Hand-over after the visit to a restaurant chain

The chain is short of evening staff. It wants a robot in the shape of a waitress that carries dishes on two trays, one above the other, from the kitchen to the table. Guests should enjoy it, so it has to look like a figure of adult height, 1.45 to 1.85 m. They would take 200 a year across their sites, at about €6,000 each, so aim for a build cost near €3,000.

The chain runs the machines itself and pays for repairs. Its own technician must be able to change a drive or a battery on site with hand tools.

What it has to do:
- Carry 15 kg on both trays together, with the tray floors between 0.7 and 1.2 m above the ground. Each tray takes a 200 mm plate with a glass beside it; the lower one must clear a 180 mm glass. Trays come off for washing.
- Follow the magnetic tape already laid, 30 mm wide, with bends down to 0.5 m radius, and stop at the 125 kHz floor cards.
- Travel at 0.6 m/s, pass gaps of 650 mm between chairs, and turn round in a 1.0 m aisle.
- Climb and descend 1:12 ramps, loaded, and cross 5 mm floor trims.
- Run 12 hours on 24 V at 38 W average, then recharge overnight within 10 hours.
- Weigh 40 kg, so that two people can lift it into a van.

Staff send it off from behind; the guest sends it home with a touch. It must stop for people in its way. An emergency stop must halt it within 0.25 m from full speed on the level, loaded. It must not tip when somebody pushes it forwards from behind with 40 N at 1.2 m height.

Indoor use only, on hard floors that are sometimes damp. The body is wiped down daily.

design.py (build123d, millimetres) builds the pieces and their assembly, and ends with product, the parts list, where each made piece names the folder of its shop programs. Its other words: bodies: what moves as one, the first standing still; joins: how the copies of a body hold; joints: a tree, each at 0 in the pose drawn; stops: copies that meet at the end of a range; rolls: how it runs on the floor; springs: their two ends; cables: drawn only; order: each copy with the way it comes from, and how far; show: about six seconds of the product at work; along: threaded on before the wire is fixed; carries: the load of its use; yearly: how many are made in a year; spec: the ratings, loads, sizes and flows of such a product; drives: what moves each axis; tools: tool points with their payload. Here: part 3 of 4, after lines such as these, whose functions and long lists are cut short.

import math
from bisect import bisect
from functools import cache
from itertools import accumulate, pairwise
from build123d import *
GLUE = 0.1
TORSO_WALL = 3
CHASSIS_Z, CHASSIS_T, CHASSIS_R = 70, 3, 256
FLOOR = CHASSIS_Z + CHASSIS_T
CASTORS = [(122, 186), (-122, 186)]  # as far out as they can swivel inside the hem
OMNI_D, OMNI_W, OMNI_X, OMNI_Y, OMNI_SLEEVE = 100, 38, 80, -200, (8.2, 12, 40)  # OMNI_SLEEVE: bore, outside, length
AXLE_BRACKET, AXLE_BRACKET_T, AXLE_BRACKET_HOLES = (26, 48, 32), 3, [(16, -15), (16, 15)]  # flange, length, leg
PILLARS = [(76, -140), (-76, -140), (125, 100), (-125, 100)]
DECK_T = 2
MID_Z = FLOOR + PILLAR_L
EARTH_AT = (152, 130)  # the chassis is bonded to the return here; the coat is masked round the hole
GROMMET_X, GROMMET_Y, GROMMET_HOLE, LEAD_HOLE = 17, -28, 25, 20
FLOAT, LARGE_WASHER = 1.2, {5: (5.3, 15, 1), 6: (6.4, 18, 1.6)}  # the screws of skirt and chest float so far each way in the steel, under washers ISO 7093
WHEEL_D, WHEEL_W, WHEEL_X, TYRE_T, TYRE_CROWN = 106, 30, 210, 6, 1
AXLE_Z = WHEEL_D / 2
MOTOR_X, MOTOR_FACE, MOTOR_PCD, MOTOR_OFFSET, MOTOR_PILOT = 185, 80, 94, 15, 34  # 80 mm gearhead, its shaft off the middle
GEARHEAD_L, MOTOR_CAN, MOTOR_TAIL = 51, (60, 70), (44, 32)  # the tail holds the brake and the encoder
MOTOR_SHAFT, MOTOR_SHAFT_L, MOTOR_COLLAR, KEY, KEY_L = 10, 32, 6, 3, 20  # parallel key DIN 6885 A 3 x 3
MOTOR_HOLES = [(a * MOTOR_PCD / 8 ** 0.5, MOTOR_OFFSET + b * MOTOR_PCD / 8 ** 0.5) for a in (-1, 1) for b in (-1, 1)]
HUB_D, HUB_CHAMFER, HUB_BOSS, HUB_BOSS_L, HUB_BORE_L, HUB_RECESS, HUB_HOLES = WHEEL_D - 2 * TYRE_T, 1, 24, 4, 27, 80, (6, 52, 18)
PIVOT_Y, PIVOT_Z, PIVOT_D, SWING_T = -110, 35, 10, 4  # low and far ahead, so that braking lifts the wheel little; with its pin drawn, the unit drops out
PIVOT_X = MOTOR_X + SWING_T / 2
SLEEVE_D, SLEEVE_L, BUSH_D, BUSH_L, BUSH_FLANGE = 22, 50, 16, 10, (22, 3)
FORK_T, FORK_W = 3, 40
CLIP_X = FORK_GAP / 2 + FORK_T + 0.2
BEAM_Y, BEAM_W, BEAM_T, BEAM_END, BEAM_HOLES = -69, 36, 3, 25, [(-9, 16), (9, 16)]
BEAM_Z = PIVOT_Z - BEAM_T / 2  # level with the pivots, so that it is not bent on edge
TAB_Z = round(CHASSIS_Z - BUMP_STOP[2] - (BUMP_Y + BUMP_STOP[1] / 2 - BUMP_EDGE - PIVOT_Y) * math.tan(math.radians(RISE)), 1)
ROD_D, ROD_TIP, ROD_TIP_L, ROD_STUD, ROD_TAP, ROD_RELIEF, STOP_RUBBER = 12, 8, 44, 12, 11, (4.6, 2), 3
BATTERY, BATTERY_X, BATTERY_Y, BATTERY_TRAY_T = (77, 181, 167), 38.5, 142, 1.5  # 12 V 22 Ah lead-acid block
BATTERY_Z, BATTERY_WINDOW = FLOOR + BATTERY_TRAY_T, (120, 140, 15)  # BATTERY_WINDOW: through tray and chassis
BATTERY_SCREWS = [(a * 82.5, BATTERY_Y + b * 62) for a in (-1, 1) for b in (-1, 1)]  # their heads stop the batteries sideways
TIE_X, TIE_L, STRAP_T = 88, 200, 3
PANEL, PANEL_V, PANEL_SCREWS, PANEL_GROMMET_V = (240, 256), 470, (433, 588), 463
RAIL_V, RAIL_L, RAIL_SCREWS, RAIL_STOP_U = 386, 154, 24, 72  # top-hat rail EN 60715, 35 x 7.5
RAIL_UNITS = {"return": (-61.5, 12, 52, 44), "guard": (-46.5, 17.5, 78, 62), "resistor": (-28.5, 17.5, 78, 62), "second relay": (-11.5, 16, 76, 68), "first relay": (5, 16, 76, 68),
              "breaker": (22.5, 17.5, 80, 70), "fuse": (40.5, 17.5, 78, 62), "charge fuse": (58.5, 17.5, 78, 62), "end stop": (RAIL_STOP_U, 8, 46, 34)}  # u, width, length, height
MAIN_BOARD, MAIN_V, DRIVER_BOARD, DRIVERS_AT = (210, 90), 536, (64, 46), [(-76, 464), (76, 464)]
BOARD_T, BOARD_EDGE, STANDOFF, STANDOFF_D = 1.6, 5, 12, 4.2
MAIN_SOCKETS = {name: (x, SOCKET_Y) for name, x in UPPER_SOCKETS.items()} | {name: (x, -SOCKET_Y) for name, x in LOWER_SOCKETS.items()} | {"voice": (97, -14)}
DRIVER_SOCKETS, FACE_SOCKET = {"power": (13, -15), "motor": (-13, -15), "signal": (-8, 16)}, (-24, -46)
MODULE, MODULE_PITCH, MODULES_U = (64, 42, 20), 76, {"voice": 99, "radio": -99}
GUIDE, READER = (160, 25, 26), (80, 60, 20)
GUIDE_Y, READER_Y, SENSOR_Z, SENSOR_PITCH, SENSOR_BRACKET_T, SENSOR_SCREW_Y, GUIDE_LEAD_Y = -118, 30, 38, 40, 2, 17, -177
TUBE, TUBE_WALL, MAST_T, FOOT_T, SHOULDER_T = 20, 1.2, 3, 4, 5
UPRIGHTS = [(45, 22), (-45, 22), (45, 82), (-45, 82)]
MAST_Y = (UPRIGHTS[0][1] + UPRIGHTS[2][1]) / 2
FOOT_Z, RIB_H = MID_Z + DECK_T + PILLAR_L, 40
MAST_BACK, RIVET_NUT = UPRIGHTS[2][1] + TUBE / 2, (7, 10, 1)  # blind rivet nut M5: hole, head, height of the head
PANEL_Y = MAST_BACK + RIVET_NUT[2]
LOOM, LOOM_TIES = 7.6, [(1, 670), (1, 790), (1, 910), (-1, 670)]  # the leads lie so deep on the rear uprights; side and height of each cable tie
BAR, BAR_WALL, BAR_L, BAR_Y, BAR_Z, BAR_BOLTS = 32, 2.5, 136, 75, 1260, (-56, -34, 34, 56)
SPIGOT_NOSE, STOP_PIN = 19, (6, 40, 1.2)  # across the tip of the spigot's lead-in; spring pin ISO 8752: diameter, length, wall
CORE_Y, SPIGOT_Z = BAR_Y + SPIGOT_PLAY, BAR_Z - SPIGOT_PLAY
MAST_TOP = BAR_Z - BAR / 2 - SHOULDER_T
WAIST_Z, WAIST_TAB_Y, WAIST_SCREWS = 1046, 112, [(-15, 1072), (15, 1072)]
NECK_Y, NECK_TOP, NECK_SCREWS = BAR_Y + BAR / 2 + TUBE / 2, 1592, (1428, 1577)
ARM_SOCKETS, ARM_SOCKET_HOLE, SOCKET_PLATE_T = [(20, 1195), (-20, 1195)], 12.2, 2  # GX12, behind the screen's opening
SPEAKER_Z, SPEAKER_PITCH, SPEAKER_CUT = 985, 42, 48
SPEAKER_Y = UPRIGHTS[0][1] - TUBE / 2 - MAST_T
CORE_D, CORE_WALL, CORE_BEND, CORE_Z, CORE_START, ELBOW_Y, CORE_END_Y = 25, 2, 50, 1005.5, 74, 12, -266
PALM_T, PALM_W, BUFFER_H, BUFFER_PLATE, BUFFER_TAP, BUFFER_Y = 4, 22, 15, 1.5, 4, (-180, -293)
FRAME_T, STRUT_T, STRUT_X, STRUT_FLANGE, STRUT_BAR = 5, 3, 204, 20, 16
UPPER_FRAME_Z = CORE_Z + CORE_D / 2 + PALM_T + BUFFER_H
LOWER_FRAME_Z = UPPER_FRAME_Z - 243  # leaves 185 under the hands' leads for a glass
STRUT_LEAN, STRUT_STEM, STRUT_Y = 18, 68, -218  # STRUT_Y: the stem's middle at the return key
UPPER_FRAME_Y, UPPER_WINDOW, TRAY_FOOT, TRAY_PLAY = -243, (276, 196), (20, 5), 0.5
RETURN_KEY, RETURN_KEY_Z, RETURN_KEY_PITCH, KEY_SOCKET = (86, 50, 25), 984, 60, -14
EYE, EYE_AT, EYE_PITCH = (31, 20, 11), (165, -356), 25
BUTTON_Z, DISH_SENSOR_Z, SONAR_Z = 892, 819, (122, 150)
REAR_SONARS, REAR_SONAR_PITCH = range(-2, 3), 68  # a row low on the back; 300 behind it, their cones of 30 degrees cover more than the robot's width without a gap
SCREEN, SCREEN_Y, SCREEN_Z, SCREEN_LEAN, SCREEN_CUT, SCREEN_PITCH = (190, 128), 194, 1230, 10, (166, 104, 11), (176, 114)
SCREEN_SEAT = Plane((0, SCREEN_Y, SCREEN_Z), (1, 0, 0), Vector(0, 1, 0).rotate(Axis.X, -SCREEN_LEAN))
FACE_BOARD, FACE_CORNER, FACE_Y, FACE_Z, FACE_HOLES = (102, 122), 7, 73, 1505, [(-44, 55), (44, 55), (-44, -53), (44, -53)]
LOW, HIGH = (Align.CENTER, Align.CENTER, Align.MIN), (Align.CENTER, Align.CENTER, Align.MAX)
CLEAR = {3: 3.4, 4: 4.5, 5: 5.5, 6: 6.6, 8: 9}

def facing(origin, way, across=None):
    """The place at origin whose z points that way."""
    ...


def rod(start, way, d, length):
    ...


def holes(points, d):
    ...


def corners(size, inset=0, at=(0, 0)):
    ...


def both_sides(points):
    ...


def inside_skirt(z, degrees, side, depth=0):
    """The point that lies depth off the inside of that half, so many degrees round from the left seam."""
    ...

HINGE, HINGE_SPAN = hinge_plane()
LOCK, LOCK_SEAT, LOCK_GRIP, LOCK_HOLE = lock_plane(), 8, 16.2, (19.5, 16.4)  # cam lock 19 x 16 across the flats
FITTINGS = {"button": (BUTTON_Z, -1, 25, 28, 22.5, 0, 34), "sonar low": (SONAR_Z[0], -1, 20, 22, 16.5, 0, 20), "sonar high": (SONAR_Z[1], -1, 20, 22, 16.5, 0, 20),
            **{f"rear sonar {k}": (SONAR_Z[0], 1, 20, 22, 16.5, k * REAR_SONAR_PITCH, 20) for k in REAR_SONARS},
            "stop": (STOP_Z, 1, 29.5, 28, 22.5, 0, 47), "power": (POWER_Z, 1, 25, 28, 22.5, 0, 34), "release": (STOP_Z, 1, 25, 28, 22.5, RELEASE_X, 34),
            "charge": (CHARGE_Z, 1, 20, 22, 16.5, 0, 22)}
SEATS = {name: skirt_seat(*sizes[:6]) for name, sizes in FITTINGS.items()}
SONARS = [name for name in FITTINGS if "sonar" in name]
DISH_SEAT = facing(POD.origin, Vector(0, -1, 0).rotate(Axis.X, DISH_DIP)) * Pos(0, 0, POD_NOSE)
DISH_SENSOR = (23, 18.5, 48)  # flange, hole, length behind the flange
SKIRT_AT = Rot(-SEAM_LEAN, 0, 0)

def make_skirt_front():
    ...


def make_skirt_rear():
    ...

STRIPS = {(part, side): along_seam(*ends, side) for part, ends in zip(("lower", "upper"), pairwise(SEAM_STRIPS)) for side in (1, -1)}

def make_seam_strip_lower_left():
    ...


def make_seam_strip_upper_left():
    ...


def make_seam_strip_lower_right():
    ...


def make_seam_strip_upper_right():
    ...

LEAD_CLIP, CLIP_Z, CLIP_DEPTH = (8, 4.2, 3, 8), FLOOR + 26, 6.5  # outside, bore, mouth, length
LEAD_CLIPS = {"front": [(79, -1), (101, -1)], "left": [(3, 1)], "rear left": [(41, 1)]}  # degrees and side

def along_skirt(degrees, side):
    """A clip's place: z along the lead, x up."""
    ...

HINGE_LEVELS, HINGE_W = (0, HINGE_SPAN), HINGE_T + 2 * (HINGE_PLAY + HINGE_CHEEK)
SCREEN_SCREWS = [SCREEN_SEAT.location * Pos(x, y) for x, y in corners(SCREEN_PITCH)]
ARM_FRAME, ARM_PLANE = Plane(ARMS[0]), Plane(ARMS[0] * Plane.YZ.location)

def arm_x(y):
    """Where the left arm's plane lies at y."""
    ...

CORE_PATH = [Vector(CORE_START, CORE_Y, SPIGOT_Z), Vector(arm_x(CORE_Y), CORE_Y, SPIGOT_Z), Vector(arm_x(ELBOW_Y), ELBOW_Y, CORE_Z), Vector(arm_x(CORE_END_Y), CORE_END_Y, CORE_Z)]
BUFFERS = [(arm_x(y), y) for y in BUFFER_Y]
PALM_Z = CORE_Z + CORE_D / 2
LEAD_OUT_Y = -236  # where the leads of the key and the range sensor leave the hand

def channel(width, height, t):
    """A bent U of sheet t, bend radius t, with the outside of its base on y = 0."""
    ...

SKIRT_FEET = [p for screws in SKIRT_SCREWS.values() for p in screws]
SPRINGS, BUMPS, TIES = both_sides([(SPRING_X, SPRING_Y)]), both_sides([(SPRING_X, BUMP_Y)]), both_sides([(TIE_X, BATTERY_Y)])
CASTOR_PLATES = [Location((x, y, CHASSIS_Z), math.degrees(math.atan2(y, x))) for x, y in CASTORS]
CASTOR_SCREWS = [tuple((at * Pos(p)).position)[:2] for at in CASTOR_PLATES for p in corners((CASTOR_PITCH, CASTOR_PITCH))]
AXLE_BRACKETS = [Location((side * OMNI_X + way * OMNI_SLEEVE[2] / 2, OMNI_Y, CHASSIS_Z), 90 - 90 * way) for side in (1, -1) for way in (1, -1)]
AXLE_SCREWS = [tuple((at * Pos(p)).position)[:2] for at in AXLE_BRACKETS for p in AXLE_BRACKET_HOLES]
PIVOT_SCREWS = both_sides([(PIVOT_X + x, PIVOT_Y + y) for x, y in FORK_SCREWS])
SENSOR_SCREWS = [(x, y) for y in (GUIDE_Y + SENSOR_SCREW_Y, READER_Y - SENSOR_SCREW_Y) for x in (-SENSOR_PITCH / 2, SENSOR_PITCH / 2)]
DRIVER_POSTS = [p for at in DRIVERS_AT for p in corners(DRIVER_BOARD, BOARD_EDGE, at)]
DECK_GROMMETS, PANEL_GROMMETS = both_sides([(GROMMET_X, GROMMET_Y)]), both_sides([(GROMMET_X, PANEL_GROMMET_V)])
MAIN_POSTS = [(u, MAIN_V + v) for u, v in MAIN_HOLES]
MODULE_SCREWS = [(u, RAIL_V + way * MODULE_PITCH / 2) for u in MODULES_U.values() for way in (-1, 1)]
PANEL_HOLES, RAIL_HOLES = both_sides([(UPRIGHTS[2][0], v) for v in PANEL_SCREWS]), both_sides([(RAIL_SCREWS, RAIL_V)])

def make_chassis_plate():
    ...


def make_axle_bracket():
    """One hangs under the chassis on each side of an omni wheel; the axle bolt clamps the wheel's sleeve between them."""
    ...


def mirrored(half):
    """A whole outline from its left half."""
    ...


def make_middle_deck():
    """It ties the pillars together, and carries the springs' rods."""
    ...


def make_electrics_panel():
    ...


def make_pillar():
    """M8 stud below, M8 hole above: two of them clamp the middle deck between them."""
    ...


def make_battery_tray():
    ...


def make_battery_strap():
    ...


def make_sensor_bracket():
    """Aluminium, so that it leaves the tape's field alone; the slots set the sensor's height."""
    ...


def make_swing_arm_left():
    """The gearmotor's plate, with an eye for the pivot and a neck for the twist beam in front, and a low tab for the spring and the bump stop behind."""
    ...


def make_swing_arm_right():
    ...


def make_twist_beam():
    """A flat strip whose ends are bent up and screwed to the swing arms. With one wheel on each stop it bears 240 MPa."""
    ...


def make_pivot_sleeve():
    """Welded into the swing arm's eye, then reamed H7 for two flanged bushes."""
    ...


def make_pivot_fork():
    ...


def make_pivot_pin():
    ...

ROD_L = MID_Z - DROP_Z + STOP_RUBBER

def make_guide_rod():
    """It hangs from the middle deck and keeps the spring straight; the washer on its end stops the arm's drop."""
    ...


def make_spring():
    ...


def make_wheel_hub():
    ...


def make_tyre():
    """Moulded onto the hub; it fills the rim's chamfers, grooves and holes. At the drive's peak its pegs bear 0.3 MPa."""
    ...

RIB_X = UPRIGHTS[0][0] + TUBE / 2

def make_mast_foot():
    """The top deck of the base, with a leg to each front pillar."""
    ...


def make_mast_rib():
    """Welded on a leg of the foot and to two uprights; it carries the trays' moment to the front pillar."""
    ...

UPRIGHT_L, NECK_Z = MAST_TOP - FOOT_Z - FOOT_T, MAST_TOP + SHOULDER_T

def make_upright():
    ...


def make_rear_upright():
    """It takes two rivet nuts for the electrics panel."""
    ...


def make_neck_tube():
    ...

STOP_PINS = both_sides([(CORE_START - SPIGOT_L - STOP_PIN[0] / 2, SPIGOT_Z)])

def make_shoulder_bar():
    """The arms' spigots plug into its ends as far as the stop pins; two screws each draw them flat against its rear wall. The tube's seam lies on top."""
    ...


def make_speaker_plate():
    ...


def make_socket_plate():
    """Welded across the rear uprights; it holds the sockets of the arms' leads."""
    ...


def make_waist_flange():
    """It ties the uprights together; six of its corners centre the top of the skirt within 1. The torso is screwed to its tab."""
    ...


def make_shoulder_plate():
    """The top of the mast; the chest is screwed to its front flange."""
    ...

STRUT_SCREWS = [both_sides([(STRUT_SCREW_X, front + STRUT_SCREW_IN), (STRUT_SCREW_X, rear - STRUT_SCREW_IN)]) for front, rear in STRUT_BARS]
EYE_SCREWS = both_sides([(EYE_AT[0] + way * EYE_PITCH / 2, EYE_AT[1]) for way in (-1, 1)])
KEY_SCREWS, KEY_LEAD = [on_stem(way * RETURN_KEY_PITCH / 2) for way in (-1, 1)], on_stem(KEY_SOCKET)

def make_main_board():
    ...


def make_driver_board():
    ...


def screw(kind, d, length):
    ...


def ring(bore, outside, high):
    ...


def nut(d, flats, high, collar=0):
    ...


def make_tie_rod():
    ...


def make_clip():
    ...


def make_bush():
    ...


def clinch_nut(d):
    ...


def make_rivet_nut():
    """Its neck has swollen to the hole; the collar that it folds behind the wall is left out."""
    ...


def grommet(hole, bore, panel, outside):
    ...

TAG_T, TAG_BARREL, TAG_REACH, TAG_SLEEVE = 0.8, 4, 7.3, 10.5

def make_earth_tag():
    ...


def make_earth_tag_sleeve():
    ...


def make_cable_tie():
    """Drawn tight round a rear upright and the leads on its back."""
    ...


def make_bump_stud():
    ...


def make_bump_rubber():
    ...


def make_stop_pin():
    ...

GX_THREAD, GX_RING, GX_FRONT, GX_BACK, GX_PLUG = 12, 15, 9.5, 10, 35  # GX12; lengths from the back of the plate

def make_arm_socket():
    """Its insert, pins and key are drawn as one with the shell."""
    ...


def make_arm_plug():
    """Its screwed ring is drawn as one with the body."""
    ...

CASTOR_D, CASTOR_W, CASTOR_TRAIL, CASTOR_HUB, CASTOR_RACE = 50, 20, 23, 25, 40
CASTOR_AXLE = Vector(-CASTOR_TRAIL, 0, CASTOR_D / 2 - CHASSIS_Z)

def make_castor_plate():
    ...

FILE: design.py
def make_castor_fork():
    with BuildPart() as fork:
        with BuildSketch(Plane.YZ):
            with Locations(Location((0, -10), 180)):
                add(channel(CASTOR_HUB + 4, 50, 2))
        extrude(amount=CASTOR_D, both=True)
        with BuildSketch(Plane.XZ) as side:
            Polygon((-31, -55), (-17, -55), (20, -18), (20, -10), (-20, -10), (-31, -42), align=None)
            fillet(side.vertices().group_by(Axis.Y)[0], 6)
        extrude(amount=CASTOR_D, both=True, mode=Mode.INTERSECT)
        with Locations((0, 0, -10)):  # lower ball race
            Cone(CASTOR_RACE / 2, 18.4, 4.3, align=LOW)
            Cylinder(4.1, 20, mode=Mode.SUBTRACT)
        with Locations(facing(CASTOR_AXLE, (0, 1, 0))):
            Cylinder(3, CASTOR_HUB + 13)
        for way in (-1, 1):  # the axle's head and nut
            with BuildSketch(Plane(CASTOR_AXLE + Vector(0, way * (CASTOR_HUB / 2 + 2), 0), (1, 0, 0), (0, way, 0))):
                RegularPolygon(4.8, 6, major_radius=False)
            extrude(amount=3.9)
    return fork.part


def make_castor_wheel():
    with BuildPart() as wheel:
        with Locations(facing(CASTOR_AXLE, (0, 1, 0))):
            Cylinder(CASTOR_D / 2, CASTOR_W)
            fillet(wheel.edges().filter_by(GeomType.CIRCLE), 3.2)
            Cylinder(7.4, CASTOR_HUB - 0.4)
            Cylinder(3.1, 2 * CASTOR_HUB, mode=Mode.SUBTRACT)
    return wheel.part


OMNI_ROLLERS, OMNI_STAR, OMNI_HUB = (9, 19, 18), (90, 12), 40  # rollers in a row, their diameter and length; diameter and thickness of the star that carries them


def make_omni_wheel():
    """Two rows of free rollers, each row beside the gaps of the other. Rollers and ball bearings are drawn as one with the hub."""
    count, d, long = OMNI_ROLLERS
    reach = (OMNI_D - d) / 2
    with BuildPart() as roller:
        with BuildSketch():
            with Locations((-reach, 0)):
                Circle(OMNI_D / 2)
            Rectangle(d, long, align=(Align.MIN, Align.CENTER), mode=Mode.INTERSECT)
        revolve(axis=Axis.Y)
        Cylinder(2, long + 3, rotation=(90, 0, 0))
    with BuildPart() as wheel:
        Cylinder(OMNI_HUB / 2, OMNI_W)
        for row in (Location((0, 0, (d - OMNI_W) / 2), 0), Location((0, 0, (OMNI_W - d) / 2), 180 / count)):
            with BuildSketch(Plane(row)):
                Circle(OMNI_STAR[0] / 2)
                with PolarLocations(reach, count):
                    Rectangle(d + 1, long + 1, mode=Mode.SUBTRACT)
            extrude(amount=OMNI_STAR[1] / 2, both=True)
            with Locations(row), PolarLocations(reach, count):
                add(roller.part)
        Hole(OMNI_SLEEVE[1] / 2 + 0.05)
    return wheel.part


def make_gearmotor_case():
    with BuildPart() as case:
        with BuildSketch():
            with Locations((0, MOTOR_OFFSET)):
                RectangleRounded(MOTOR_FACE, MOTOR_FACE, 6)
        extrude(amount=-GEARHEAD_L)
        with Locations((0, MOTOR_OFFSET, -GEARHEAD_L)):
            Cylinder(MOTOR_CAN[0] / 2, MOTOR_CAN[1], align=HIGH)
            Cylinder(MOTOR_TAIL[0] / 2, MOTOR_CAN[1] + MOTOR_TAIL[1], align=HIGH)
        Cylinder(MOTOR_PILOT / 2, 3, align=LOW)
        add(rod((0, 0, 3), (0, 0, -1), 14.06, 38.2), mode=Mode.SUBTRACT)
        add([rod((x, y, 0), (0, 0, -1), 5, 12) for x, y in MOTOR_HOLES], mode=Mode.SUBTRACT)
    return case.part


KEY_SEAT = Plane((MOTOR_SHAFT / 2 - 1.8, 0, MOTOR_SHAFT_L - KEY_L / 2 - 3), (0, 0, 1), (1, 0, 0))


def make_key():
    with BuildPart() as key:
        with BuildSketch():
            SlotOverall(KEY_L, KEY)
        extrude(amount=KEY)
    return key.part


def make_gearmotor_shaft():
    with BuildPart() as shaft:
        add(rod((0, 0, -35), (0, 0, 1), 14, 35 + MOTOR_COLLAR))
        Cylinder(MOTOR_SHAFT / 2 - 0.01, MOTOR_SHAFT_L, align=LOW)
        chamfer(shaft.edges().sort_by(Axis.Z)[-1], 0.5)
        add(make_key().moved(KEY_SEAT.location), mode=Mode.SUBTRACT)
        add(rod((0, 0, MOTOR_SHAFT_L), (0, 0, -1), 4, 10), mode=Mode.SUBTRACT)
    return shaft.part


TERMINAL_X, TERMINAL_Y, TERMINAL_H = 26, 75, 8  # they face the hatch


def make_battery():
    with BuildPart() as battery:
        Box(*BATTERY, align=LOW)
        fillet(battery.edges().filter_by(Axis.Z), 3)
        with Locations(*[(x, y, BATTERY[2]) for x, y in both_sides([(TERMINAL_X, TERMINAL_Y)])]):
            Box(12, 12, TERMINAL_H, align=LOW)
    return battery.part


def make_rail():
    with BuildPart() as rail:
        with BuildSketch(Plane.YZ):
            Polygon(*mirrored([(13.5, 0), (13.5, 6.5), (17.5, 6.5), (17.5, 7.5), (12.5, 7.5), (12.5, 1)]), align=None)
        extrude(amount=RAIL_L / 2, both=True)
        add([rod((x, y, 0), (0, 0, 1), CLEAR[5], 1) for x, y in both_sides([(RAIL_SCREWS, 0)])], mode=Mode.SUBTRACT)
    return rail.part


def rail_unit(name):
    """A housing that snaps on the rail by two latches, with a terminal shoulder at each end."""
    _, width, long, high = RAIL_UNITS[name]
    with BuildPart() as unit:
        with BuildSketch(Plane.YZ):
            half = [(16, 7.5), (16, 20), (17.55, 20), (17.55, 6.45), (17, 6.45), (18, 4.5), (19, 4.5), (19, 20), (20.5, 20), (20.5, 6), (long / 2, 6), (long / 2, 0.7 * high), (long / 2 - 15, 0.7 * high), (long / 2 - 15, high)]
            Polygon(*mirrored(half), align=None)
        extrude(amount=width / 2, both=True)
    return unit.part


def module(aerial):
    with BuildPart() as case:
        Box(*MODULE, align=LOW)
        fillet(case.edges().filter_by(Axis.Z), 3)
        with BuildSketch():
            RectangleRounded(MODULE_PITCH + 10, 20, 3)
            add(holes(both_sides([(MODULE_PITCH / 2, 0)]), CLEAR[3]), mode=Mode.SUBTRACT)
        extrude(amount=2)
        if aerial:
            Cylinder(4, MODULE[2] + aerial, align=LOW)
    return case.part


def floor_sensor(width, deep, high):
    """It is screwed by its back, at y = 0, to a sensor bracket."""
    with BuildPart() as sensor:
        Box(width, deep, high, align=(Align.CENTER, Align.MAX, Align.CENTER))
        fillet(sensor.edges().filter_by(Axis.Y), 2)
        add([rod((x, 0, 0), (0, -1, 0), 4, 8) for x in (-SENSOR_PITCH / 2, SENSOR_PITCH / 2)], mode=Mode.SUBTRACT)
    return sensor.part


def make_speaker():
    with BuildPart() as speaker:
        with BuildSketch():
            RectangleRounded(52, 52, 5)
            add(holes(corners((SPEAKER_PITCH, SPEAKER_PITCH)), CLEAR[3]), mode=Mode.SUBTRACT)
        extrude(amount=1.5)
        with BuildSketch(Plane.XZ):
            Polygon((0, 0), (0, -32), (20, -32), (20, -18), (14, -18), (23.5, -3), (23.5, 0), align=None)
        revolve(axis=Axis.Z)
        with Locations((0, 0, 1.5)):
            Cone(7, 21, 9, align=HIGH, mode=Mode.SUBTRACT)
    return speaker.part


def make_screen():
    with BuildPart() as screen:
        with BuildSketch():
            RectangleRounded(*SCREEN, 7)
            add(holes(corners(SCREEN_PITCH), CLEAR[3]), mode=Mode.SUBTRACT)
        extrude(amount=4)
        with BuildSketch():
            RectangleRounded(*(size - 1 for size in SCREEN_CUT))
        extrude(amount=-30)
        with Locations((0, 0, 4)):
            Box(154, 86, 2, mode=Mode.SUBTRACT)
    return screen.part


def flanged_barrel(flange, hole, deep, rise, face, threaded=16):
    """A threaded barrel behind a flange; face is the button, lens or socket that lies sunk in its front."""
    with BuildPart() as body:
        Cylinder(flange / 2, rise, align=LOW)
        chamfer(body.edges().sort_by(Axis.Z)[-1], 0.8)
        Cylinder((hole - 0.5) / 2, threaded, align=HIGH)
        Cylinder((hole - 3) / 2, deep, align=HIGH)
        with Locations((0, 0, rise)):
            Cylinder(face[0] / 2, face[1], align=HIGH, mode=Mode.SUBTRACT)
            if len(face) > 2:
                Cylinder(face[2] / 2, face[1], align=HIGH)
    return body.part


def panel_fitting(name, rise, face):
    _, _, flange, _, hole, _, deep = FITTINGS[name]
    return flanged_barrel(flange, hole, deep, rise, face)


DISH_THREAD = 38


def make_dish_sensor():
    return flanged_barrel(*DISH_SENSOR, 2, (16, 1), DISH_THREAD)


def panel_nut(name):
    across, hole = FITTINGS[name][3:5]
    return nut(hole - 0.5, across * math.sqrt(3) / 2, 3)


STOP_RISE, STOP_TRAVEL = 39, 5


def make_stop_body():
    return panel_fitting("stop", 11, (16.2, 11))


def make_stop_head():
    with BuildPart() as head:
        with Locations((0, 0, STOP_RISE)):
            Cylinder(20, 19, align=HIGH)
            fillet(head.edges().sort_by(Axis.Z)[-1], 8)
            Cylinder(8, STOP_RISE - STOP_TRAVEL, align=HIGH)
    return head.part


def make_lock_barrel():
    with BuildPart() as barrel:
        Cylinder(9.5, 16, align=HIGH)
        Box(19, 16, 32, mode=Mode.INTERSECT)
        Cylinder(11.5, 2.5, align=LOW)
        chamfer(barrel.edges().group_by(Axis.Z)[-1], 1)
        Hole(6.55)
    return barrel.part


CAM_T, CAM_SQUARE = 2, 6.2


def make_lock_plug():
    with BuildPart() as plug:
        with Locations((0, 0, 2.5)):
            Cylinder(6.5, 2.5 + LOCK_GRIP, align=HIGH)
            Box(2.3, 7.8, 20, mode=Mode.SUBTRACT)  # keyway
        with Locations((0, 0, -LOCK_GRIP)):
            Box(CAM_SQUARE, CAM_SQUARE, CAM_T - 0.2, align=HIGH)
        add(rod((0, 0, -LOCK_GRIP - CAM_T), (0, 0, 1), 4, 9), mode=Mode.SUBTRACT)
    return plug.part


def make_lock_cam():
    with BuildPart() as cam:
        with BuildSketch(Plane.XY.offset(-LOCK_GRIP)):
            with Locations((13.5, 0)):
                RectangleRounded(43, 16, 5)
            Rectangle(CAM_SQUARE + 0.05, CAM_SQUARE + 0.05, mode=Mode.SUBTRACT)
        extrude(amount=-CAM_T)
    return cam.part


def make_buffer_stud():
    with BuildPart() as plate:
        Cylinder(7.5, BUFFER_PLATE, align=LOW)
        Cylinder(2, 10, align=HIGH)
    return plate.part


def make_buffer_rubber():
    with BuildPart() as rubber:
        add(rod((0, 0, BUFFER_PLATE), (0, 0, 1), 15, BUFFER_H - 2 * BUFFER_PLATE))
        add(rod((0, 0, BUFFER_H), (0, 0, -1), 7, BUFFER_TAP + 1), mode=Mode.SUBTRACT)
    return rubber.part


def make_buffer_cap():
    with BuildPart() as plate:
        with Locations((0, 0, BUFFER_H)):
            Cylinder(7.5, BUFFER_PLATE, align=HIGH)
            Cylinder(3.5, BUFFER_TAP + 1, align=HIGH)
            Cylinder(2, BUFFER_TAP, align=HIGH, mode=Mode.SUBTRACT)
    return plate.part


PH_SOCKET = (8, 4.5, 6)  # JST PH, 3 pins, on the return key and the range sensor


def make_return_key_box():
    with BuildPart() as box:
        with BuildSketch():
            RectangleRounded(*RETURN_KEY[:2], 3)
        extrude(amount=RETURN_KEY[2] - 3)
        with Locations((KEY_SOCKET, 0, 0)):
            Box(*PH_SOCKET, align=HIGH)
        add([rod((x, y, 0), (0, 0, 1), 4, 8) for x, y in both_sides([(RETURN_KEY_PITCH / 2, 0)])], mode=Mode.SUBTRACT)
    return box.part


def make_return_key_glass():
    with BuildPart() as glass:
        with BuildSketch(Plane.XY.offset(RETURN_KEY[2])):
            RectangleRounded(*RETURN_KEY[:2], 3)
        extrude(amount=-3)
    return glass.part


def make_range_sensor():
    with BuildPart() as sensor:
        Box(*EYE, align=HIGH)
        fillet(sensor.edges().filter_by(Axis.Z), 1.5)
        with Locations(facing((-EYE[0] / 2, 0, -EYE[2] / 2), (-1, 0, 0))):
            Box(*PH_SOCKET, align=LOW)
        add([rod((x, y, 0), (0, 0, -1), 3.2, EYE[2]) for x, y in both_sides([(EYE_PITCH / 2, 0)])], mode=Mode.SUBTRACT)
        add([rod((x, -EYE[1] / 2, -EYE[2] / 2), (0, 1, 0), 7, 0.8) for x in (-4.5, 4.5)], mode=Mode.SUBTRACT)  # its two lenses
    return sensor.part


# ---- Where each copy stands. Of two halves, the first is on the left
UP, DOWN, AHEAD, BEHIND, LEFT, RIGHT = (0, 0, 1), (0, 0, -1), (0, -1, 0), (0, 1, 0), (1, 0, 0), (-1, 0, 0)


def level(points, z, way=UP):
    return [facing((x, y, z), way) for x, y in points]


def upright(points, y, way):
    return [facing((x, y, z), way) for x, z in points]


def behind(place, depth):
    """The place that lies depth under this one and faces the other way."""
    return place * facing((0, 0, -depth), DOWN)


PANEL_PLANE = Plane((0, PANEL_Y, 0), RIGHT, BEHIND)


def on_panel(points, out=DECK_T, way=UP):
    """Places at u and v of the electrics panel, so far out toward the hatch."""
    return [PANEL_PLANE.location * at for at in level(points, out, way)]


def on_rail(name):
    return on_panel([(RAIL_UNITS[name][0], RAIL_V)])[0]


CASTOR_AT = [Location((x, y, CHASSIS_Z), -90) for x, y in CASTORS]
OMNIS = [facing((side * OMNI_X, OMNI_Y, OMNI_D / 2), (side, 0, 0), DOWN) for side in (1, -1)]
AXLE_WASHER, AXLE_GRIP = (8.4, 16, 1.6), OMNI_SLEEVE[2] / 2 + AXLE_BRACKET_T
BEAM_HEADS = [facing((side * (MOTOR_X + SWING_T), BEAM_Y + y, BEAM_Z + z), (side, 0, 0)) for side in (1, -1) for y, z in BEAM_HOLES]
MOTORS = [Plane((side * MOTOR_X, 0, AXLE_Z), (0, side, 0), (side, 0, 0)).location for side in (1, -1)]
PIVOTS = [facing((side * PIVOT_X, PIVOT_Y, PIVOT_Z), (side, 0, 0), UP) for side in (1, -1)]
FLOOR_SENSORS = [Location((0, GUIDE_Y, 0), 0), Location((0, READER_Y, 0), 180)]
SENSOR_BACKS = [at * facing((x, SENSOR_BRACKET_T, SENSOR_Z), BEHIND) for at in FLOOR_SENSORS for x in (-SENSOR_PITCH / 2, SENSOR_PITCH / 2)]
STRAP_Z = BATTERY_Z + BATTERY[2]
STRUT_HEADS = level(STRUT_SCREWS[0], UPPER_FRAME_Z + FRAME_T) + level(STRUT_SCREWS[1], LOWER_FRAME_Z + FRAME_T)
MODULES_AT = {name: on_panel([(u, RAIL_V)])[0] * Rot(0, 0, 90) for name, u in MODULES_U.items()}
HINGE_HEADS = [HINGE.location * facing((0, 0, at + way * HINGE_W / 2), (0, 0, way)) for at, way in zip(HINGE_LEVELS, (1, -1))]
KEYS = [facing((side * (STRUT_X + STRUT_T), STRUT_Y, RETURN_KEY_Z), (side, 0, 0), Vector(UP).rotate(Axis.X, -STRUT_LEAN)) for side in (1, -1)]
NECK_POINTS = [(0, z) for z in NECK_SCREWS]
PALM_AT = [sum(both) / 2 for both in zip(*BUFFERS)]
EARTH_TAG = Location((*EARTH_AT, FLOOR + 1), 180)
HUB_END = MOTOR_COLLAR + HUB_BORE_L
EYES = [Pos(*EYE_AT, UPPER_FRAME_Z), facing((-EYE_AT[0], EYE_AT[1], UPPER_FRAME_Z - EYE[2]), DOWN, RIGHT)]

PLACES = {
    "Castor screw": level(CASTOR_SCREWS, CHASSIS_Z - 2, DOWN),
    "Castor nut": level(CASTOR_SCREWS, FLOOR),
    "Axle bracket": AXLE_BRACKETS,
    "Axle bracket screw": level(AXLE_SCREWS, CHASSIS_Z - AXLE_BRACKET_T, DOWN),
    "Axle bracket nut": level(AXLE_SCREWS, FLOOR),
    "Axle washer": [at * facing((0, 0, way * AXLE_GRIP), (0, 0, way)) for at in OMNIS for way in (1, -1)],
    "Bump stud": level(BUMPS, CHASSIS_Z),
    "Beam screw": BEAM_HEADS,
    "Beam nut": [behind(at, SWING_T + BEAM_T) for at in BEAM_HEADS],

    "Fork screw": level(PIVOT_SCREWS, CHASSIS_Z - FORK_T, DOWN),
    "Fork nut": level(PIVOT_SCREWS, FLOOR),
    "Pivot bush": [at * facing((0, 0, way * SLEEVE_L / 2), (0, 0, way)) for at in PIVOTS for way in (1, -1)],
    "Pivot clip": [at * facing((0, 0, way * (CLIP_X + 0.05)), (0, 0, way)) for at in PIVOTS for way in (1, -1)],
    "Motor screw": [at * Pos(x, y, SWING_T) for at in MOTORS for x, y in MOTOR_HOLES],
    "Sensor washer": SENSOR_BACKS,
    "Sensor screw": [at * Pos(0, 0, 0.8) for at in SENSOR_BACKS],
    "Bracket screw": level(SENSOR_SCREWS, CHASSIS_Z - SENSOR_BRACKET_T, DOWN),
    "Bracket nut": level(SENSOR_SCREWS, FLOOR),
    "Tray screw": level(BATTERY_SCREWS, BATTERY_Z),
    "Tray nut": level(BATTERY_SCREWS, CHASSIS_Z, DOWN),
    "Rail screw": on_panel(RAIL_HOLES, DECK_T + 1),
    "Rail nut": on_panel(RAIL_HOLES, 0, DOWN),
    "Rail stop": on_panel(both_sides([(RAIL_STOP_U, RAIL_V)])),
    "Standoff": on_panel(MAIN_POSTS + DRIVER_POSTS, 0),
    "Board screw": on_panel(MAIN_POSTS + DRIVER_POSTS, STANDOFF + BOARD_T),
    "Pillar": level(PILLARS, FLOOR) + level(PILLARS, MID_Z + DECK_T),
    "Pillar nut": level(PILLARS, CHASSIS_Z, DOWN),
    "Large grommet": level(DECK_GROMMETS, MID_Z) + on_panel(PANEL_GROMMETS, 0),
    "Small grommet": [Pos(0, GUIDE_LEAD_Y, CHASSIS_Z), Pos(0, MAST_Y, WAIST_Z)],
    "Module screw": on_panel(MODULE_SCREWS, DECK_T + 2),
    "Module nut": on_panel(MODULE_SCREWS, 0, DOWN),
    "Rivet nut": on_panel(PANEL_HOLES, -RIVET_NUT[2]),
    "Panel screw": on_panel(PANEL_HOLES),
    "Mast screw": level(PILLARS, FOOT_Z + FOOT_T),
    "Mast rib": [facing((x, 0, FOOT_Z + FOOT_T), LEFT) for x in (RIB_X, -RIB_X - MAST_T)],
    "Upright": level(UPRIGHTS[:2], FOOT_Z + FOOT_T),
    "Rear upright": level(UPRIGHTS[2:], FOOT_Z + FOOT_T),
    "Cable tie": [Pos(side * UPRIGHTS[2][0], UPRIGHTS[2][1], z) for side, z in LOOM_TIES],
    "Speaker screw": upright(corners((SPEAKER_PITCH, SPEAKER_PITCH), at=(0, SPEAKER_Z)), SPEAKER_Y - 1.5, AHEAD),
    "Skirt insert": level(SKIRT_FEET, FLOOR, DOWN),
    "Skirt washer": level(SKIRT_FEET, CHASSIS_Z, DOWN),
    "Skirt screw": level(SKIRT_FEET, CHASSIS_Z - LARGE_WASHER[6][2], DOWN),
    "Panel nut M22": [behind(*SEATS[name]) for name in ("button", "stop", "power", "release")],
    "Panel nut M16": [behind(*SEATS[name]) for name in (*SONARS, "charge")],
    "Screen strip": [SCREEN_SEAT.location * Pos(side * SCREEN_PITCH[0] / 2, 0, -TORSO_WALL - GLUE) for side in (-1, 1)],
    "Screen insert": [at * Pos(0, 0, -TORSO_WALL - GLUE) for at in SCREEN_SCREWS],
    "Screen screw": [at * Pos(0, 0, 4) for at in SCREEN_SCREWS],
    "Arm socket": upright(ARM_SOCKETS, MAST_BACK, BEHIND),
    "Arm bolt": upright([(x, SPIGOT_Z) for x in BAR_BOLTS], BAR_Y + BAR / 2, BEHIND),
    "Buffer stud": level(both_sides(BUFFERS), PALM_Z + PALM_T),
    "Buffer screw": level(both_sides(BUFFERS), UPPER_FRAME_Z + FRAME_T - 0.5),
    "Strut screw": [at * Pos(0, 0, -0.1) for at in STRUT_HEADS],
    "Strut nut": [behind(at, FRAME_T + STRUT_T) for at in STRUT_HEADS],
    "Tray foot": level(corners(UPPER_WINDOW, TRAY_FOOT[0] / 2 + TRAY_PLAY, (0, UPPER_FRAME_Y)), UPPER_FRAME_Z + FRAME_T),
    "Key screw": [facing((side * STRUT_X, y, z), (-side, 0, 0)) for side in (1, -1) for y, z in KEY_SCREWS],
    "Range sensor screw": level(EYE_SCREWS, UPPER_FRAME_Z - EYE[2], DOWN),
    "Face screw": upright([(x, FACE_Z + z) for x, z in FACE_HOLES], FACE_Y, BEHIND),
}


POWER_D, SIGNAL_D, MOTOR_D, HAND_D, LANE, LEAD_BEND = 2.8, 3.4, 4.4, 2.5, 4.6, 3.3  # LEAD_BEND: in diameters
LOOM_FOOT, LOOM_TOP, LOOM_PITCH = 645, 940, 3.7
DRIVER_BOW = Vector(8, 40, 14)  # the right driver's signal lead bows out so far, as its two sockets stand too close for a plain U


def lead(d, colour, *points, ends_on="frame"):
    """A cable along straight runs, rounded at each corner. Its last corner and its end move with the body ends_on."""
    points = [Vector(p) for p in points]
    ways = [(b - a).normalized() for a, b in pairwise(points)]
    stations = [(points[0], ways[0])]
    for corner, before, after in zip(points[1:], ways, ways[1:]):
        back = LEAD_BEND * d * math.tan(math.radians(before.get_angle(after)) / 2)
        if back > 0.1:
            stations += [(corner - before * back, before), (corner + after * back, after)]
    stations.append((points[-1], ways[-1]))
    return {"d": d, "finish": f"{colour} plastic", "through": [[ends_on if k >= len(stations) - 3 else "frame", [round(v, 2) for v in p], [round(v, 3) for v in way]] for k, (p, way) in enumerate(stations)]}


def plug(x, y, z, rise):
    """From a socket or terminal straight up."""
    return [(x, y, z), (x, y, z + rise)]


def spot(u, v, out):
    return PANEL_PLANE.from_local_coords((u, v, out))


def main_plug(name, out, shift=0):
    u, v = MAIN_SOCKETS[name]
    return [spot(u + shift, MAIN_V + v, w) for w in (STANDOFF + BOARD_T, out)]


def module_plug(name, out, shift):
    return [spot(MODULES_U[name], RAIL_V + shift, w) for w in (DECK_T + MODULE[2], out)]


def driver_plug(side, name, out, shift=0):
    (x, y), (u, v) = DRIVERS_AT[side < 0], DRIVER_SOCKETS[name]
    return [spot(x + u + shift, y + v, w) for w in (STANDOFF + BOARD_T, out)]


def terminal(name, end, reach, shift=0, out=34):
    """From a rail unit's lower (end -1) or upper (1) terminal, to reach beyond the rail's middle."""
    u, _, long, _ = RAIL_UNITS[name]
    return [spot(u + shift, RAIL_V + end * v, out) for v in (long / 2, reach)]


def pole(side, outer, rise):
    return plug(side * (BATTERY_X + (TERMINAL_X if outer else -TERMINAL_X)), BATTERY_Y + TERMINAL_Y, STRAP_Z + TERMINAL_H, rise)


def in_slot(slot, pitch):
    """One of six places side by side in a grommet or a loom."""
    return (slot % 3 - 1) * pitch, (slot // 3 - 0.5) * pitch


def inlet(side, slot, out, y, low):
    """Through the panel's grommet on that side, forward between the uprights to y, and down."""
    dx, dz = in_slot(slot, LANE)
    x, z = side * GROMMET_X + dx, PANEL_GROMMET_V + dz
    return [(x, PANEL_Y + out, z), (x, y, z), (x, y, low)]


def through_deck(side, slot, low, out=40):
    return inlet(side, slot, out, GROMMET_Y - in_slot(slot, LANE)[1], low)


def to_base(name, side, slot, low):
    """From the main board's lower row down through the middle deck."""
    return main_plug(name, 40) + through_deck(side, slot, low)


def loom(side, slot, top):
    """Up the back of a rear upright, under the cable ties."""
    dx, dy = in_slot(slot, LOOM_PITCH)
    return [(side * UPRIGHTS[2][0] + dx, MAST_BACK + LOOM / 2 + dy, z) for z in (LOOM_FOOT, top)]


def to_loom(name, side, slot, top):
    start = main_plug(name, 34)
    return [*start, start[1] + Vector(0, 0, 36), *loom(side, slot, top)]


def past_board(side, lane, low, out=34):
    """Up the panel, beside the main board."""
    return [spot(-side * (MAIN_BOARD[0] / 2 + 4 * lane), v, out) for v in (low, MAIN_V + 70)]


def riser(name, slot, top):
    """Up the left loom, and through the grommet at the waist."""
    dx, dy = in_slot(slot, LOOM_PITCH)
    return to_loom(name, 1, slot, LOOM_TOP) + [(12 + dx, MAST_BACK + 6 + dy, LOOM_TOP + 36)] + [(dx, MAST_Y + dy, z) for z in (WAIST_Z - 26, top)]


def fitting_back(name, shift=0, tail=24):
    return [(SEATS[name][0] * Pos(shift, 0, -FITTINGS[name][6] - out)).position for out in (tail, 0)]


def to_front(name, slot, ends):
    """Up the right loom, and forward between the uprights to a plug that faces the service cover."""
    return to_loom(name, -1, slot, ends[0].Z - 75) + [(-14, MAST_BACK + 8, ends[0].Z - 35)] + ends


def sonar_leads(side, front, *rear):
    """One front sonar's lead goes round this side of the skirt in its clips; with those of the rear ones, which pass behind the battery, it hangs at the hatch until it is plugged in."""
    def through_clip(name):
        clip = along_skirt(*LEAD_CLIPS[name][0])
        return [clip.origin + clip.z_dir * (way * LEAD_CLIPS[name][0][1] * 12) for way in (-1, 1)]

    def between(half, *steps):
        return [inside_skirt(CLIP_Z, degrees, half, CLIP_DEPTH) for degrees in steps]

    def to_board(lane, z):
        rise = [(side * (146 + 4 * lane), 152, level_z) for level_z in (z, RAIL_V - 90)]
        return rise + past_board(side, lane, RAIL_V - 40, 42) + main_plug("sonar", 42, -side * SIGNAL_D * (lane - 1))[::-1]

    def from_rear(k):
        tail, back = fitting_back(f"rear sonar {side * k}", tail=13)
        z = SONAR_Z[0] + LANE * (REAR_SONARS[-1] - k)
        corner = [(side * (BATTERY[0] + 20), BATTERY_Y + BATTERY[1] / 2 + 5, z)] * (k < REAR_SONARS[-1])
        return lead(SIGNAL_D, "grey", back, tail, *corner, *to_board(1 + k, z))

    tail, back = fitting_back(front)
    tail += Vector(0, -4 * side, 0)
    path = through_clip("front") + between(-1, 65, 50, 35, 20, 8) + through_clip("left") + between(1, 12, 22, 32) + through_clip("rear left") + [Vector(185, 200, CLIP_Z)]
    return [lead(SIGNAL_D, "grey", back, tail, (tail.X, tail.Y, CLIP_Z), *[(side * p.X, p.Y, p.Z) for p in path], *to_board(4, CLIP_Z)), *map(from_rear, rear)]


def down_arm(side, way):
    """From the arm's plug through the shoulder, along the inner side of the core, and out under the hand."""
    upper, fore = (CORE_PATH[2] - CORE_PATH[1]).normalized(), (CORE_PATH[3] - CORE_PATH[2]).normalized()
    inner, apart, (x, z) = ARM_PLANE.z_dir * -(CORE_D / 2 + 3.5), way * HAND_D / 2, ARM_SOCKETS[0]
    along = [CORE_PATH[1] + upper * 85, CORE_PATH[2] - upper * 35, CORE_PATH[2] + fore * 35, CORE_PATH[2] + fore * 200]
    path = [Vector(x + aside, MAST_BACK + GX_PLUG + out, z + apart) for aside, out in ((0, 0), (0, 14), (50, 14))]
    path += [Vector(104, NECK_Y + 3, z + apart), Vector(122, NECK_Y, 1243 + apart), Vector(174, NECK_Y + apart, 1243)]
    path += [p + inner + run.cross(ARM_PLANE.z_dir) * apart for p, run in zip(along, (upper, upper, fore, fore))]
    path += [Vector(arm_x(LEAD_OUT_Y) - 19, LEAD_OUT_Y + apart, z) for z in (CORE_Z + apart, KEY_LEAD[1] + 2 * (way < 0))]
    return [(side * p.X, p.Y, p.Z) for p in path]


def side_leads(side, name):
    """Driver, motor, brake, encoder, arm socket, return key and range sensor of one side."""
    can_top, can_end = AXLE_Z + MOTOR_OFFSET + MOTOR_CAN[0] / 2, MOTOR_X - GEARHEAD_L - MOTOR_CAN[1]
    tail_top = can_top - (MOTOR_CAN[0] - MOTOR_TAIL[0]) / 2
    eye = [(side * (EYE_AT[0] - EYE[0] / 2 - out), EYE_AT[1], UPPER_FRAME_Z - EYE[2] / 2 - sag) for out, sag in ((40, 4), (PH_SOCKET[2], 0))]
    x, z = ARM_SOCKETS[side < 0]
    signal = main_plug(f"{name} driver", 32)
    signal += [signal[-1] + DRIVER_BOW] * (side < 0)
    return [
        lead(POWER_D, "red", *terminal("second relay", 1, 51, -3 * side, 46), *driver_plug(side, "power", 46, -2.5)[::-1]),
        lead(POWER_D, "black", *terminal("return", 1, 45, -3 * side, 26), *driver_plug(side, "power", 26, 2.5)[::-1]),
        lead(MOTOR_D, "grey", *signal, *driver_plug(side, "signal", signal[-1].Y - PANEL_Y)[::-1]),
        lead(MOTOR_D, "black", *driver_plug(side, "motor", 36), *through_deck(side, 1 + side, MID_Z - 26, 36), *plug(side * (can_end + 20), 0, can_top, 50)[::-1], ends_on=f"{name} arm"),
        lead(SIGNAL_D, "white", *to_base(f"{name} brake", side, 1, MID_Z - 40), *plug(side * (can_end - MOTOR_TAIL[1] / 4), 0, tail_top, 36)[::-1], ends_on=f"{name} arm"),
        lead(SIGNAL_D, "grey", *to_base(f"{name} encoder", side, 4 + side, MID_Z - 50), *plug(side * (can_end - MOTOR_TAIL[1] * 3 / 4), 0, tail_top, 26)[::-1], ends_on=f"{name} arm"),
        lead(SIGNAL_D, "grey", *riser(f"{name} hand", 1 + side, z - 80), *[(x, y, z) for y in (MAST_Y, MAST_BACK - GX_BACK)]),
        lead(HAND_D, "black", *down_arm(side, 1), *[(side * (STRUT_X + STRUT_T - out), *KEY_LEAD) for out in (25, PH_SOCKET[2])]),
        lead(HAND_D, "black", *down_arm(side, -1), (side * 104, -268, 984), (side * 88, -320, 1008), *eye),
    ]


def harness():
    face, dish = (FACE_SOCKET[0], FACE_Z + FACE_SOCKET[1]), [(DISH_SEAT * Pos(0, 0, -DISH_SENSOR[2] - out)).position for out in (24, 0)]
    return [
        lead(POWER_D, "red", *pole(-1, False, 16), *pole(1, False, 16)[::-1]),
        lead(POWER_D, "red", *pole(-1, True, 24), *terminal("fuse", -1, 70)[::-1]),
        lead(POWER_D, "black", *pole(1, True, 24), *terminal("return", -1, 70, 3, 26)[::-1]),
        lead(POWER_D, "green", *terminal("return", -1, 60, 0, 29), (EARTH_AT[0] - 40, EARTH_AT[1], 280), *[(EARTH_TAG * Pos(out, 0, TAG_BARREL / 2)).position for out in (40, TAG_REACH + 4)]),
        lead(POWER_D, "red", *terminal("fuse", 1, 51, 1), *terminal("breaker", 1, 51, -1)[::-1]),
        lead(POWER_D, "red", *terminal("fuse", 1, 51, -1, 40), *terminal("charge fuse", 1, 51, 1, 40)[::-1]),
        lead(POWER_D, "red", *terminal("breaker", -1, 52, 5), *terminal("first relay", -1, 52, 3)[::-1]),
        lead(POWER_D, "red", *terminal("first relay", -1, 52, 1, 44), *terminal("second relay", -1, 52, -2, 44)[::-1]),
        *[lead(POWER_D, "red", *terminal("second relay", end, 51, 1), *terminal("resistor", end, 51, -2)[::-1]) for end in (-1, 1)],
        lead(POWER_D, "red", *terminal("breaker", -1, 56, -4, 40), *terminal("guard", -1, 56, -4, 40)[::-1]),
        lead(POWER_D, "black", *terminal("guard", -1, 50, 5, 31), *terminal("return", -1, 50, 0, 31)[::-1]),
        lead(POWER_D, "red", *terminal("guard", 1, 54, 0, 34), *past_board(1, 2, RAIL_V + 54), *fitting_back("power", 4)),
        lead(POWER_D, "red", *main_plug("power", 52, -5), *past_board(1, 2, MAIN_V, 52), *fitting_back("power", -4)),
        lead(POWER_D, "black", *main_plug("power", 40), *terminal("return", 1, 42, 0, 30)[::-1]),
        lead(POWER_D, "red", *terminal("breaker", -1, 62, 0, 40), *past_board(1, 4, RAIL_V - 62), *fitting_back("release", 4)),
        lead(POWER_D, "orange", *main_plug("power", 46, 5), *past_board(1, 1, MAIN_V, 46), *fitting_back("release", -4)),
        lead(POWER_D, "red", *terminal("charge fuse", -1, 51), *past_board(-1, 3, RAIL_V - 51), *fitting_back("charge", 3)),
        lead(POWER_D, "black", *terminal("return", -1, 51, -3, 26), *past_board(1, 3, RAIL_V - 51), *fitting_back("charge", -3)),
        lead(SIGNAL_D, "white", *main_plug("charge", 40), *fitting_back("charge")),
        *[lead(SIGNAL_D, "blue", *main_plug("coils", 52, shift), *terminal(relay, 1, 60, -5, 52)[::-1]) for relay, shift in (("first relay", 2), ("second relay", -2))],
        lead(SIGNAL_D, "yellow", *main_plug("stop", 46), *fitting_back("stop")),
        lead(SIGNAL_D, "grey", *to_front("button", 1, fitting_back("button"))),
        lead(SIGNAL_D, "grey", *to_front("dish", 2, dish)),
        *sonar_leads(1, "sonar low", 0, 1, 2), *sonar_leads(-1, "sonar high", 1, 2),
        lead(SIGNAL_D, "grey", *to_base("guide", -1, 5, 136), (0, GUIDE_LEAD_Y, 108), (0, GUIDE_LEAD_Y, SENSOR_Z), (0, GUIDE_Y - GUIDE[1], SENSOR_Z)),
        lead(SIGNAL_D, "grey", *to_base("reader", -1, 2, 140), (-16, 41, 122), (-75, 41, 122), (-75, 41, SENSOR_Z), (-READER[0] / 2, 41, SENSOR_Z)),
        lead(SIGNAL_D, "grey", *main_plug("radio", 56), *module_plug("radio", 56, 22)[::-1]),
        lead(SIGNAL_D, "grey", *main_plug("voice", 44), *module_plug("voice", 44, 22)[::-1]),
        lead(POWER_D, "white", *module_plug("voice", 46, 0), *past_board(-1, 1, RAIL_V + 70), *loom(-1, 0, SPEAKER_Z - 110), (-14, MAST_BACK + 8, SPEAKER_Z - 76),
             *[(0, SPEAKER_Y + 25, SPEAKER_Z - below) for below in (46, 20)]),
        lead(SIGNAL_D, "grey", *riser("screen", 1, SCREEN_Z - 10), *[SCREEN_SEAT.from_local_coords((0, 20, -deep)) for deep in (55, 30)]),
        lead(SIGNAL_D, "grey", *riser("face", 4, 1115), *[(-x, NECK_Y + 17, z) for x, z in ((6, 1160), (6, 1280), (16, 1400))], (face[0], NECK_Y + 17, face[1]), (face[0], FACE_Y, face[1])),
        *side_leads(1, "left"), *side_leads(-1, "right"),
    ]


def copies(piece, places):
    return [at * piece for at in places]


if __name__ == "__main__":
    assembly = Compound(children=[
        Pos(0, 0, CHASSIS_Z) * make_chassis_plate(),  # Chassis plate-1
        *copies(make_castor_plate(), CASTOR_PLATES),  # Castor plate
        *copies(make_castor_fork(), CASTOR_AT),  # Castor fork
        *copies(make_castor_wheel(), CASTOR_AT),  # Castor wheel
        *copies(screw("ISO4762", 6, 10), PLACES["Castor screw"]),  # Castor screw
        *copies(clinch_nut(6), PLACES["Castor nut"]),  # Castor nut
        *copies(make_omni_wheel(), OMNIS),  # Omni wheel
        *copies(ring(*OMNI_SLEEVE), [at * Pos(0, 0, -OMNI_SLEEVE[2] / 2) for at in OMNIS]),  # Omni sleeve
        *copies(make_axle_bracket(), PLACES["Axle bracket"]),  # Axle bracket
        *copies(ring(*AXLE_WASHER), PLACES["Axle washer"]),  # Axle washer
        *copies(screw("ISO4762", 8, 60), [at * Pos(0, 0, AXLE_GRIP + AXLE_WASHER[2]) for at in OMNIS]),  # Axle bolt
        *copies(nut(8, 13, 6.8, 2.4), [behind(at, AXLE_GRIP + AXLE_WASHER[2]) for at in OMNIS]),  # Axle nut
        *copies(screw("ISO4762", 6, 12), PLACES["Axle bracket screw"]),  # Axle bracket screw
        *copies(clinch_nut(6), PLACES["Axle bracket nut"]),  # Axle bracket nut
        *copies(make_bump_stud(), PLACES["Bump stud"]),  # Bump stud
        *copies(make_bump_rubber(), PLACES["Bump stud"]),  # Bump rubber
        *copies(nut(6, 10, 5.2, 1.8), level(BUMPS, FLOOR)),  # Bump lock nut
        *copies(make_pivot_fork(), level(both_sides([(PIVOT_X, PIVOT_Y)]), CHASSIS_Z, DOWN)),  # Pivot fork
        *copies(screw("ISO7380", 6, 16), PLACES["Fork screw"]),  # Fork screw
        *copies(nut(6, 10, 5.2, 1.8), PLACES["Fork nut"]),  # Fork nut
        *copies(make_pivot_pin(), PIVOTS),  # Pivot pin
        *copies(make_clip(), PLACES["Pivot clip"]),  # Pivot clip
        make_swing_arm_left(),  # Swing arm left-1
        make_swing_arm_right(),  # Swing arm right-1
        Pos(0, BEAM_Y, BEAM_Z) * make_twist_beam(),  # Twist beam-1
        *copies(screw("ISO7380", 6, 16), PLACES["Beam screw"]),  # Beam screw
        *copies(nut(6, 10, 5.2, 1.8), PLACES["Beam nut"]),  # Beam nut
        *copies(make_pivot_sleeve(), PIVOTS),  # Pivot sleeve
        *copies(make_bush(), PLACES["Pivot bush"]),  # Pivot bush
        *copies(make_gearmotor_case(), MOTORS),  # Gearmotor case
        *copies(make_gearmotor_shaft(), MOTORS),  # Gearmotor shaft
        *copies(screw("ISO7380", 5, 12), PLACES["Motor screw"]),  # Motor screw
        *copies(make_key(), [at * KEY_SEAT.location for at in MOTORS]),  # Shaft key
        *copies(make_wheel_hub(), [at * Pos(0, 0, MOTOR_COLLAR) for at in MOTORS]),  # Wheel hub
        *copies(make_tyre(), [at * Pos(0, 0, WHEEL_X - MOTOR_X) for at in MOTORS]),  # Tyre
        *copies(ring(4.3, 16, 1.2), [at * Pos(0, 0, HUB_END) for at in MOTORS]),  # Hub washer
        *copies(screw("ISO4762", 4, 10), [at * Pos(0, 0, HUB_END + 1.2) for at in MOTORS]),  # Hub screw
        *copies(make_spring(), level(SPRINGS, TAB_Z)),  # Spring
        *copies(make_guide_rod(), level(SPRINGS, MID_Z)),  # Guide rod
        *copies(nut(6, 10, 5.2, 1.8), level(SPRINGS, MID_Z + DECK_T)),  # Rod nut
        *copies(ring(ROD_TIP, 15, STOP_RUBBER), level(SPRINGS, MID_Z - ROD_L)),  # Drop rubber
        *copies(ring(*LARGE_WASHER[5]), level(SPRINGS, MID_Z - ROD_L, DOWN)),  # Drop washer
        *copies(screw("ISO7380", 5, 10), level(SPRINGS, MID_Z - ROD_L - 1, DOWN)),  # Drop screw
        *copies(make_sensor_bracket(), [at * Pos(0, 0, CHASSIS_Z) for at in FLOOR_SENSORS]),  # Sensor bracket
        FLOOR_SENSORS[0] * Pos(0, 0, SENSOR_Z) * floor_sensor(*GUIDE),  # Guide sensor-1
        FLOOR_SENSORS[1] * Pos(0, 0, SENSOR_Z) * floor_sensor(*READER),  # Card reader-1
        *copies(ring(4.3, 9, 0.8), PLACES["Sensor washer"]),  # Sensor washer
        *copies(screw("ISO4762", 4, 8), PLACES["Sensor screw"]),  # Sensor screw
        *copies(screw("ISO4762", 5, 12), PLACES["Bracket screw"]),  # Bracket screw
        *copies(nut(5, 8, 4.7, 1.5), PLACES["Bracket nut"]),  # Bracket nut
        facing((*EARTH_AT, CHASSIS_Z), DOWN) * screw("ISO4762", 5, 16),  # Earth screw-1
        Pos(*EARTH_AT, FLOOR) * ring(5.3, 10, 1),  # Earth washer-1
        EARTH_TAG * make_earth_tag(),  # Earth tag-1
        EARTH_TAG * make_earth_tag_sleeve(),  # Earth tag sleeve-1
        EARTH_TAG * Pos(0, 0, TAG_T) * nut(5, 8, 4.7, 1.5),  # Earth nut-1
        *copies(grommet(LEAD_HOLE, 15, CHASSIS_T, 25), PLACES["Small grommet"]),  # Small grommet
        Pos(0, BATTERY_Y, FLOOR) * make_battery_tray(),  # Battery tray-1
        *copies(screw("ISO4762", 6, 16), PLACES["Tray screw"]),  # Tray screw
        *copies(nut(6, 10, 5.2, 1.8), PLACES["Tray nut"]),  # Tray nut
        *copies(make_battery(), level(both_sides([(BATTERY_X, BATTERY_Y)]), BATTERY_Z)),  # Battery
        *copies(make_tie_rod(), level(TIES, CHASSIS_Z - 10 + TIE_L)),  # Tie rod
        *copies(nut(6, 10, 5.2), level(TIES, BATTERY_Z) + level(TIES, CHASSIS_Z, DOWN)),  # Jam nut
        Pos(0, BATTERY_Y, STRAP_Z) * make_battery_strap(),  # Battery strap-1
        *copies(nut(6, 10, 5.2, 1.8), level(TIES, STRAP_Z + STRAP_T)),  # Strap nut
        PANEL_PLANE.location * make_electrics_panel(),  # Electrics panel-1
        *copies(make_rivet_nut(), PLACES["Rivet nut"]),  # Rivet nut
        *copies(screw("ISO7380", 5, 16), PLACES["Panel screw"]),  # Panel screw
        on_panel([(0, RAIL_V)])[0] * make_rail(),  # Rail-1
        *copies(screw("ISO7380", 5, 10), PLACES["Rail screw"]),  # Rail screw
        *copies(nut(5, 8, 4.7, 1.5), PLACES["Rail nut"]),  # Rail nut
        *copies(rail_unit("end stop"), PLACES["Rail stop"]),  # Rail stop
        on_rail("fuse") * rail_unit("fuse"),  # Fuse holder-1
        on_rail("charge fuse") * rail_unit("charge fuse"),  # Charge fuse holder-1
        on_rail("breaker") * rail_unit("breaker"),  # Breaker-1
        *copies(rail_unit("first relay"), [on_rail("first relay"), on_rail("second relay")]),  # Drive relay
        on_rail("resistor") * rail_unit("resistor"),  # Precharge resistor-1
        on_rail("guard") * rail_unit("guard"),  # Battery guard-1
        on_rail("return") * rail_unit("return"),  # Return terminal-1
        *copies(ring(3, STANDOFF_D, STANDOFF), PLACES["Standoff"]),  # Standoff
        on_panel([(0, MAIN_V)], STANDOFF)[0] * make_main_board(),  # Main board-1
        *copies(make_driver_board(), on_panel(DRIVERS_AT, STANDOFF)),  # Driver board
        *copies(screw("ISO7045", 3, 6), PLACES["Board screw"]),  # Board screw
        *copies(make_pillar(), PLACES["Pillar"]),  # Pillar
        *copies(nut(8, 13, 6.8, 2.4), PLACES["Pillar nut"]),  # Pillar nut
        Pos(0, 0, MID_Z) * make_middle_deck(),  # Middle deck-1
        *copies(grommet(GROMMET_HOLE, 19, DECK_T, 31), PLACES["Large grommet"]),  # Large grommet
        MODULES_AT["voice"] * module(0),  # Voice module-1
        MODULES_AT["radio"] * module(50),  # Radio module-1
        *copies(screw("ISO7045", 3, 6), PLACES["Module screw"]),  # Module screw
        *copies(clinch_nut(3), PLACES["Module nut"]),  # Module nut
        Pos(0, 0, FOOT_Z) * make_mast_foot(),  # Mast foot-1
        *copies(screw("ISO4762", 8, 16), PLACES["Mast screw"]),  # Mast screw
        *copies(make_upright(), PLACES["Upright"]),  # Upright
        *copies(make_rear_upright(), PLACES["Rear upright"]),  # Rear upright
        *copies(make_mast_rib(), PLACES["Mast rib"]),  # Mast rib
        *copies(make_cable_tie(), PLACES["Cable tie"]),  # Cable tie
        Pos(0, 0, WAIST_Z) * make_waist_flange(),  # Waist flange-1
        *copies(clinch_nut(6), upright(WAIST_SCREWS, WAIST_TAB_Y - MAST_T, AHEAD)),  # Waist nut
        facing((0, SPEAKER_Y + MAST_T, SPEAKER_Z), AHEAD) * make_speaker_plate(),  # Speaker plate-1
        facing((0, SPEAKER_Y, SPEAKER_Z), AHEAD) * make_speaker(),  # Speaker-1
        *copies(screw("ISO7045", 3, 6), PLACES["Speaker screw"]),  # Speaker screw
        Pos(0, 0, MAST_TOP) * make_shoulder_plate(),  # Shoulder plate-1
        facing((-BAR_L / 2, BAR_Y, BAR_Z), LEFT, DOWN) * make_shoulder_bar(),  # Shoulder bar-1
        *copies(make_stop_pin(), upright(STOP_PINS, BAR_Y + STOP_PIN[1] / 2, BEHIND)),  # Stop pin
        Pos(0, NECK_Y, NECK_Z) * make_neck_tube(),  # Neck tube-1
        facing((0, MAST_BACK, ARM_SOCKETS[0][1]), BEHIND) * make_socket_plate(),  # Socket plate-1
        *copies(make_arm_socket(), PLACES["Arm socket"]),  # Arm socket
        *copies(nut(GX_THREAD, 14, 2), upright(ARM_SOCKETS, MAST_BACK + SOCKET_PLATE_T, BEHIND)),  # Arm socket nut
        *copies(make_arm_plug(), PLACES["Arm socket"]),  # Arm plug
        SKIRT_AT * make_skirt_front(),  # Skirt front-1
        SKIRT_AT * make_skirt_rear(),  # Skirt rear-1
        STRIPS["lower", 1] * make_seam_strip_lower_left(),  # Seam strip lower left-1
        STRIPS["upper", 1] * make_seam_strip_upper_left(),  # Seam strip upper left-1
        STRIPS["lower", -1] * make_seam_strip_lower_right(),  # Seam strip lower right-1
        STRIPS["upper", -1] * make_seam_strip_upper_right(),  # Seam strip upper right-1
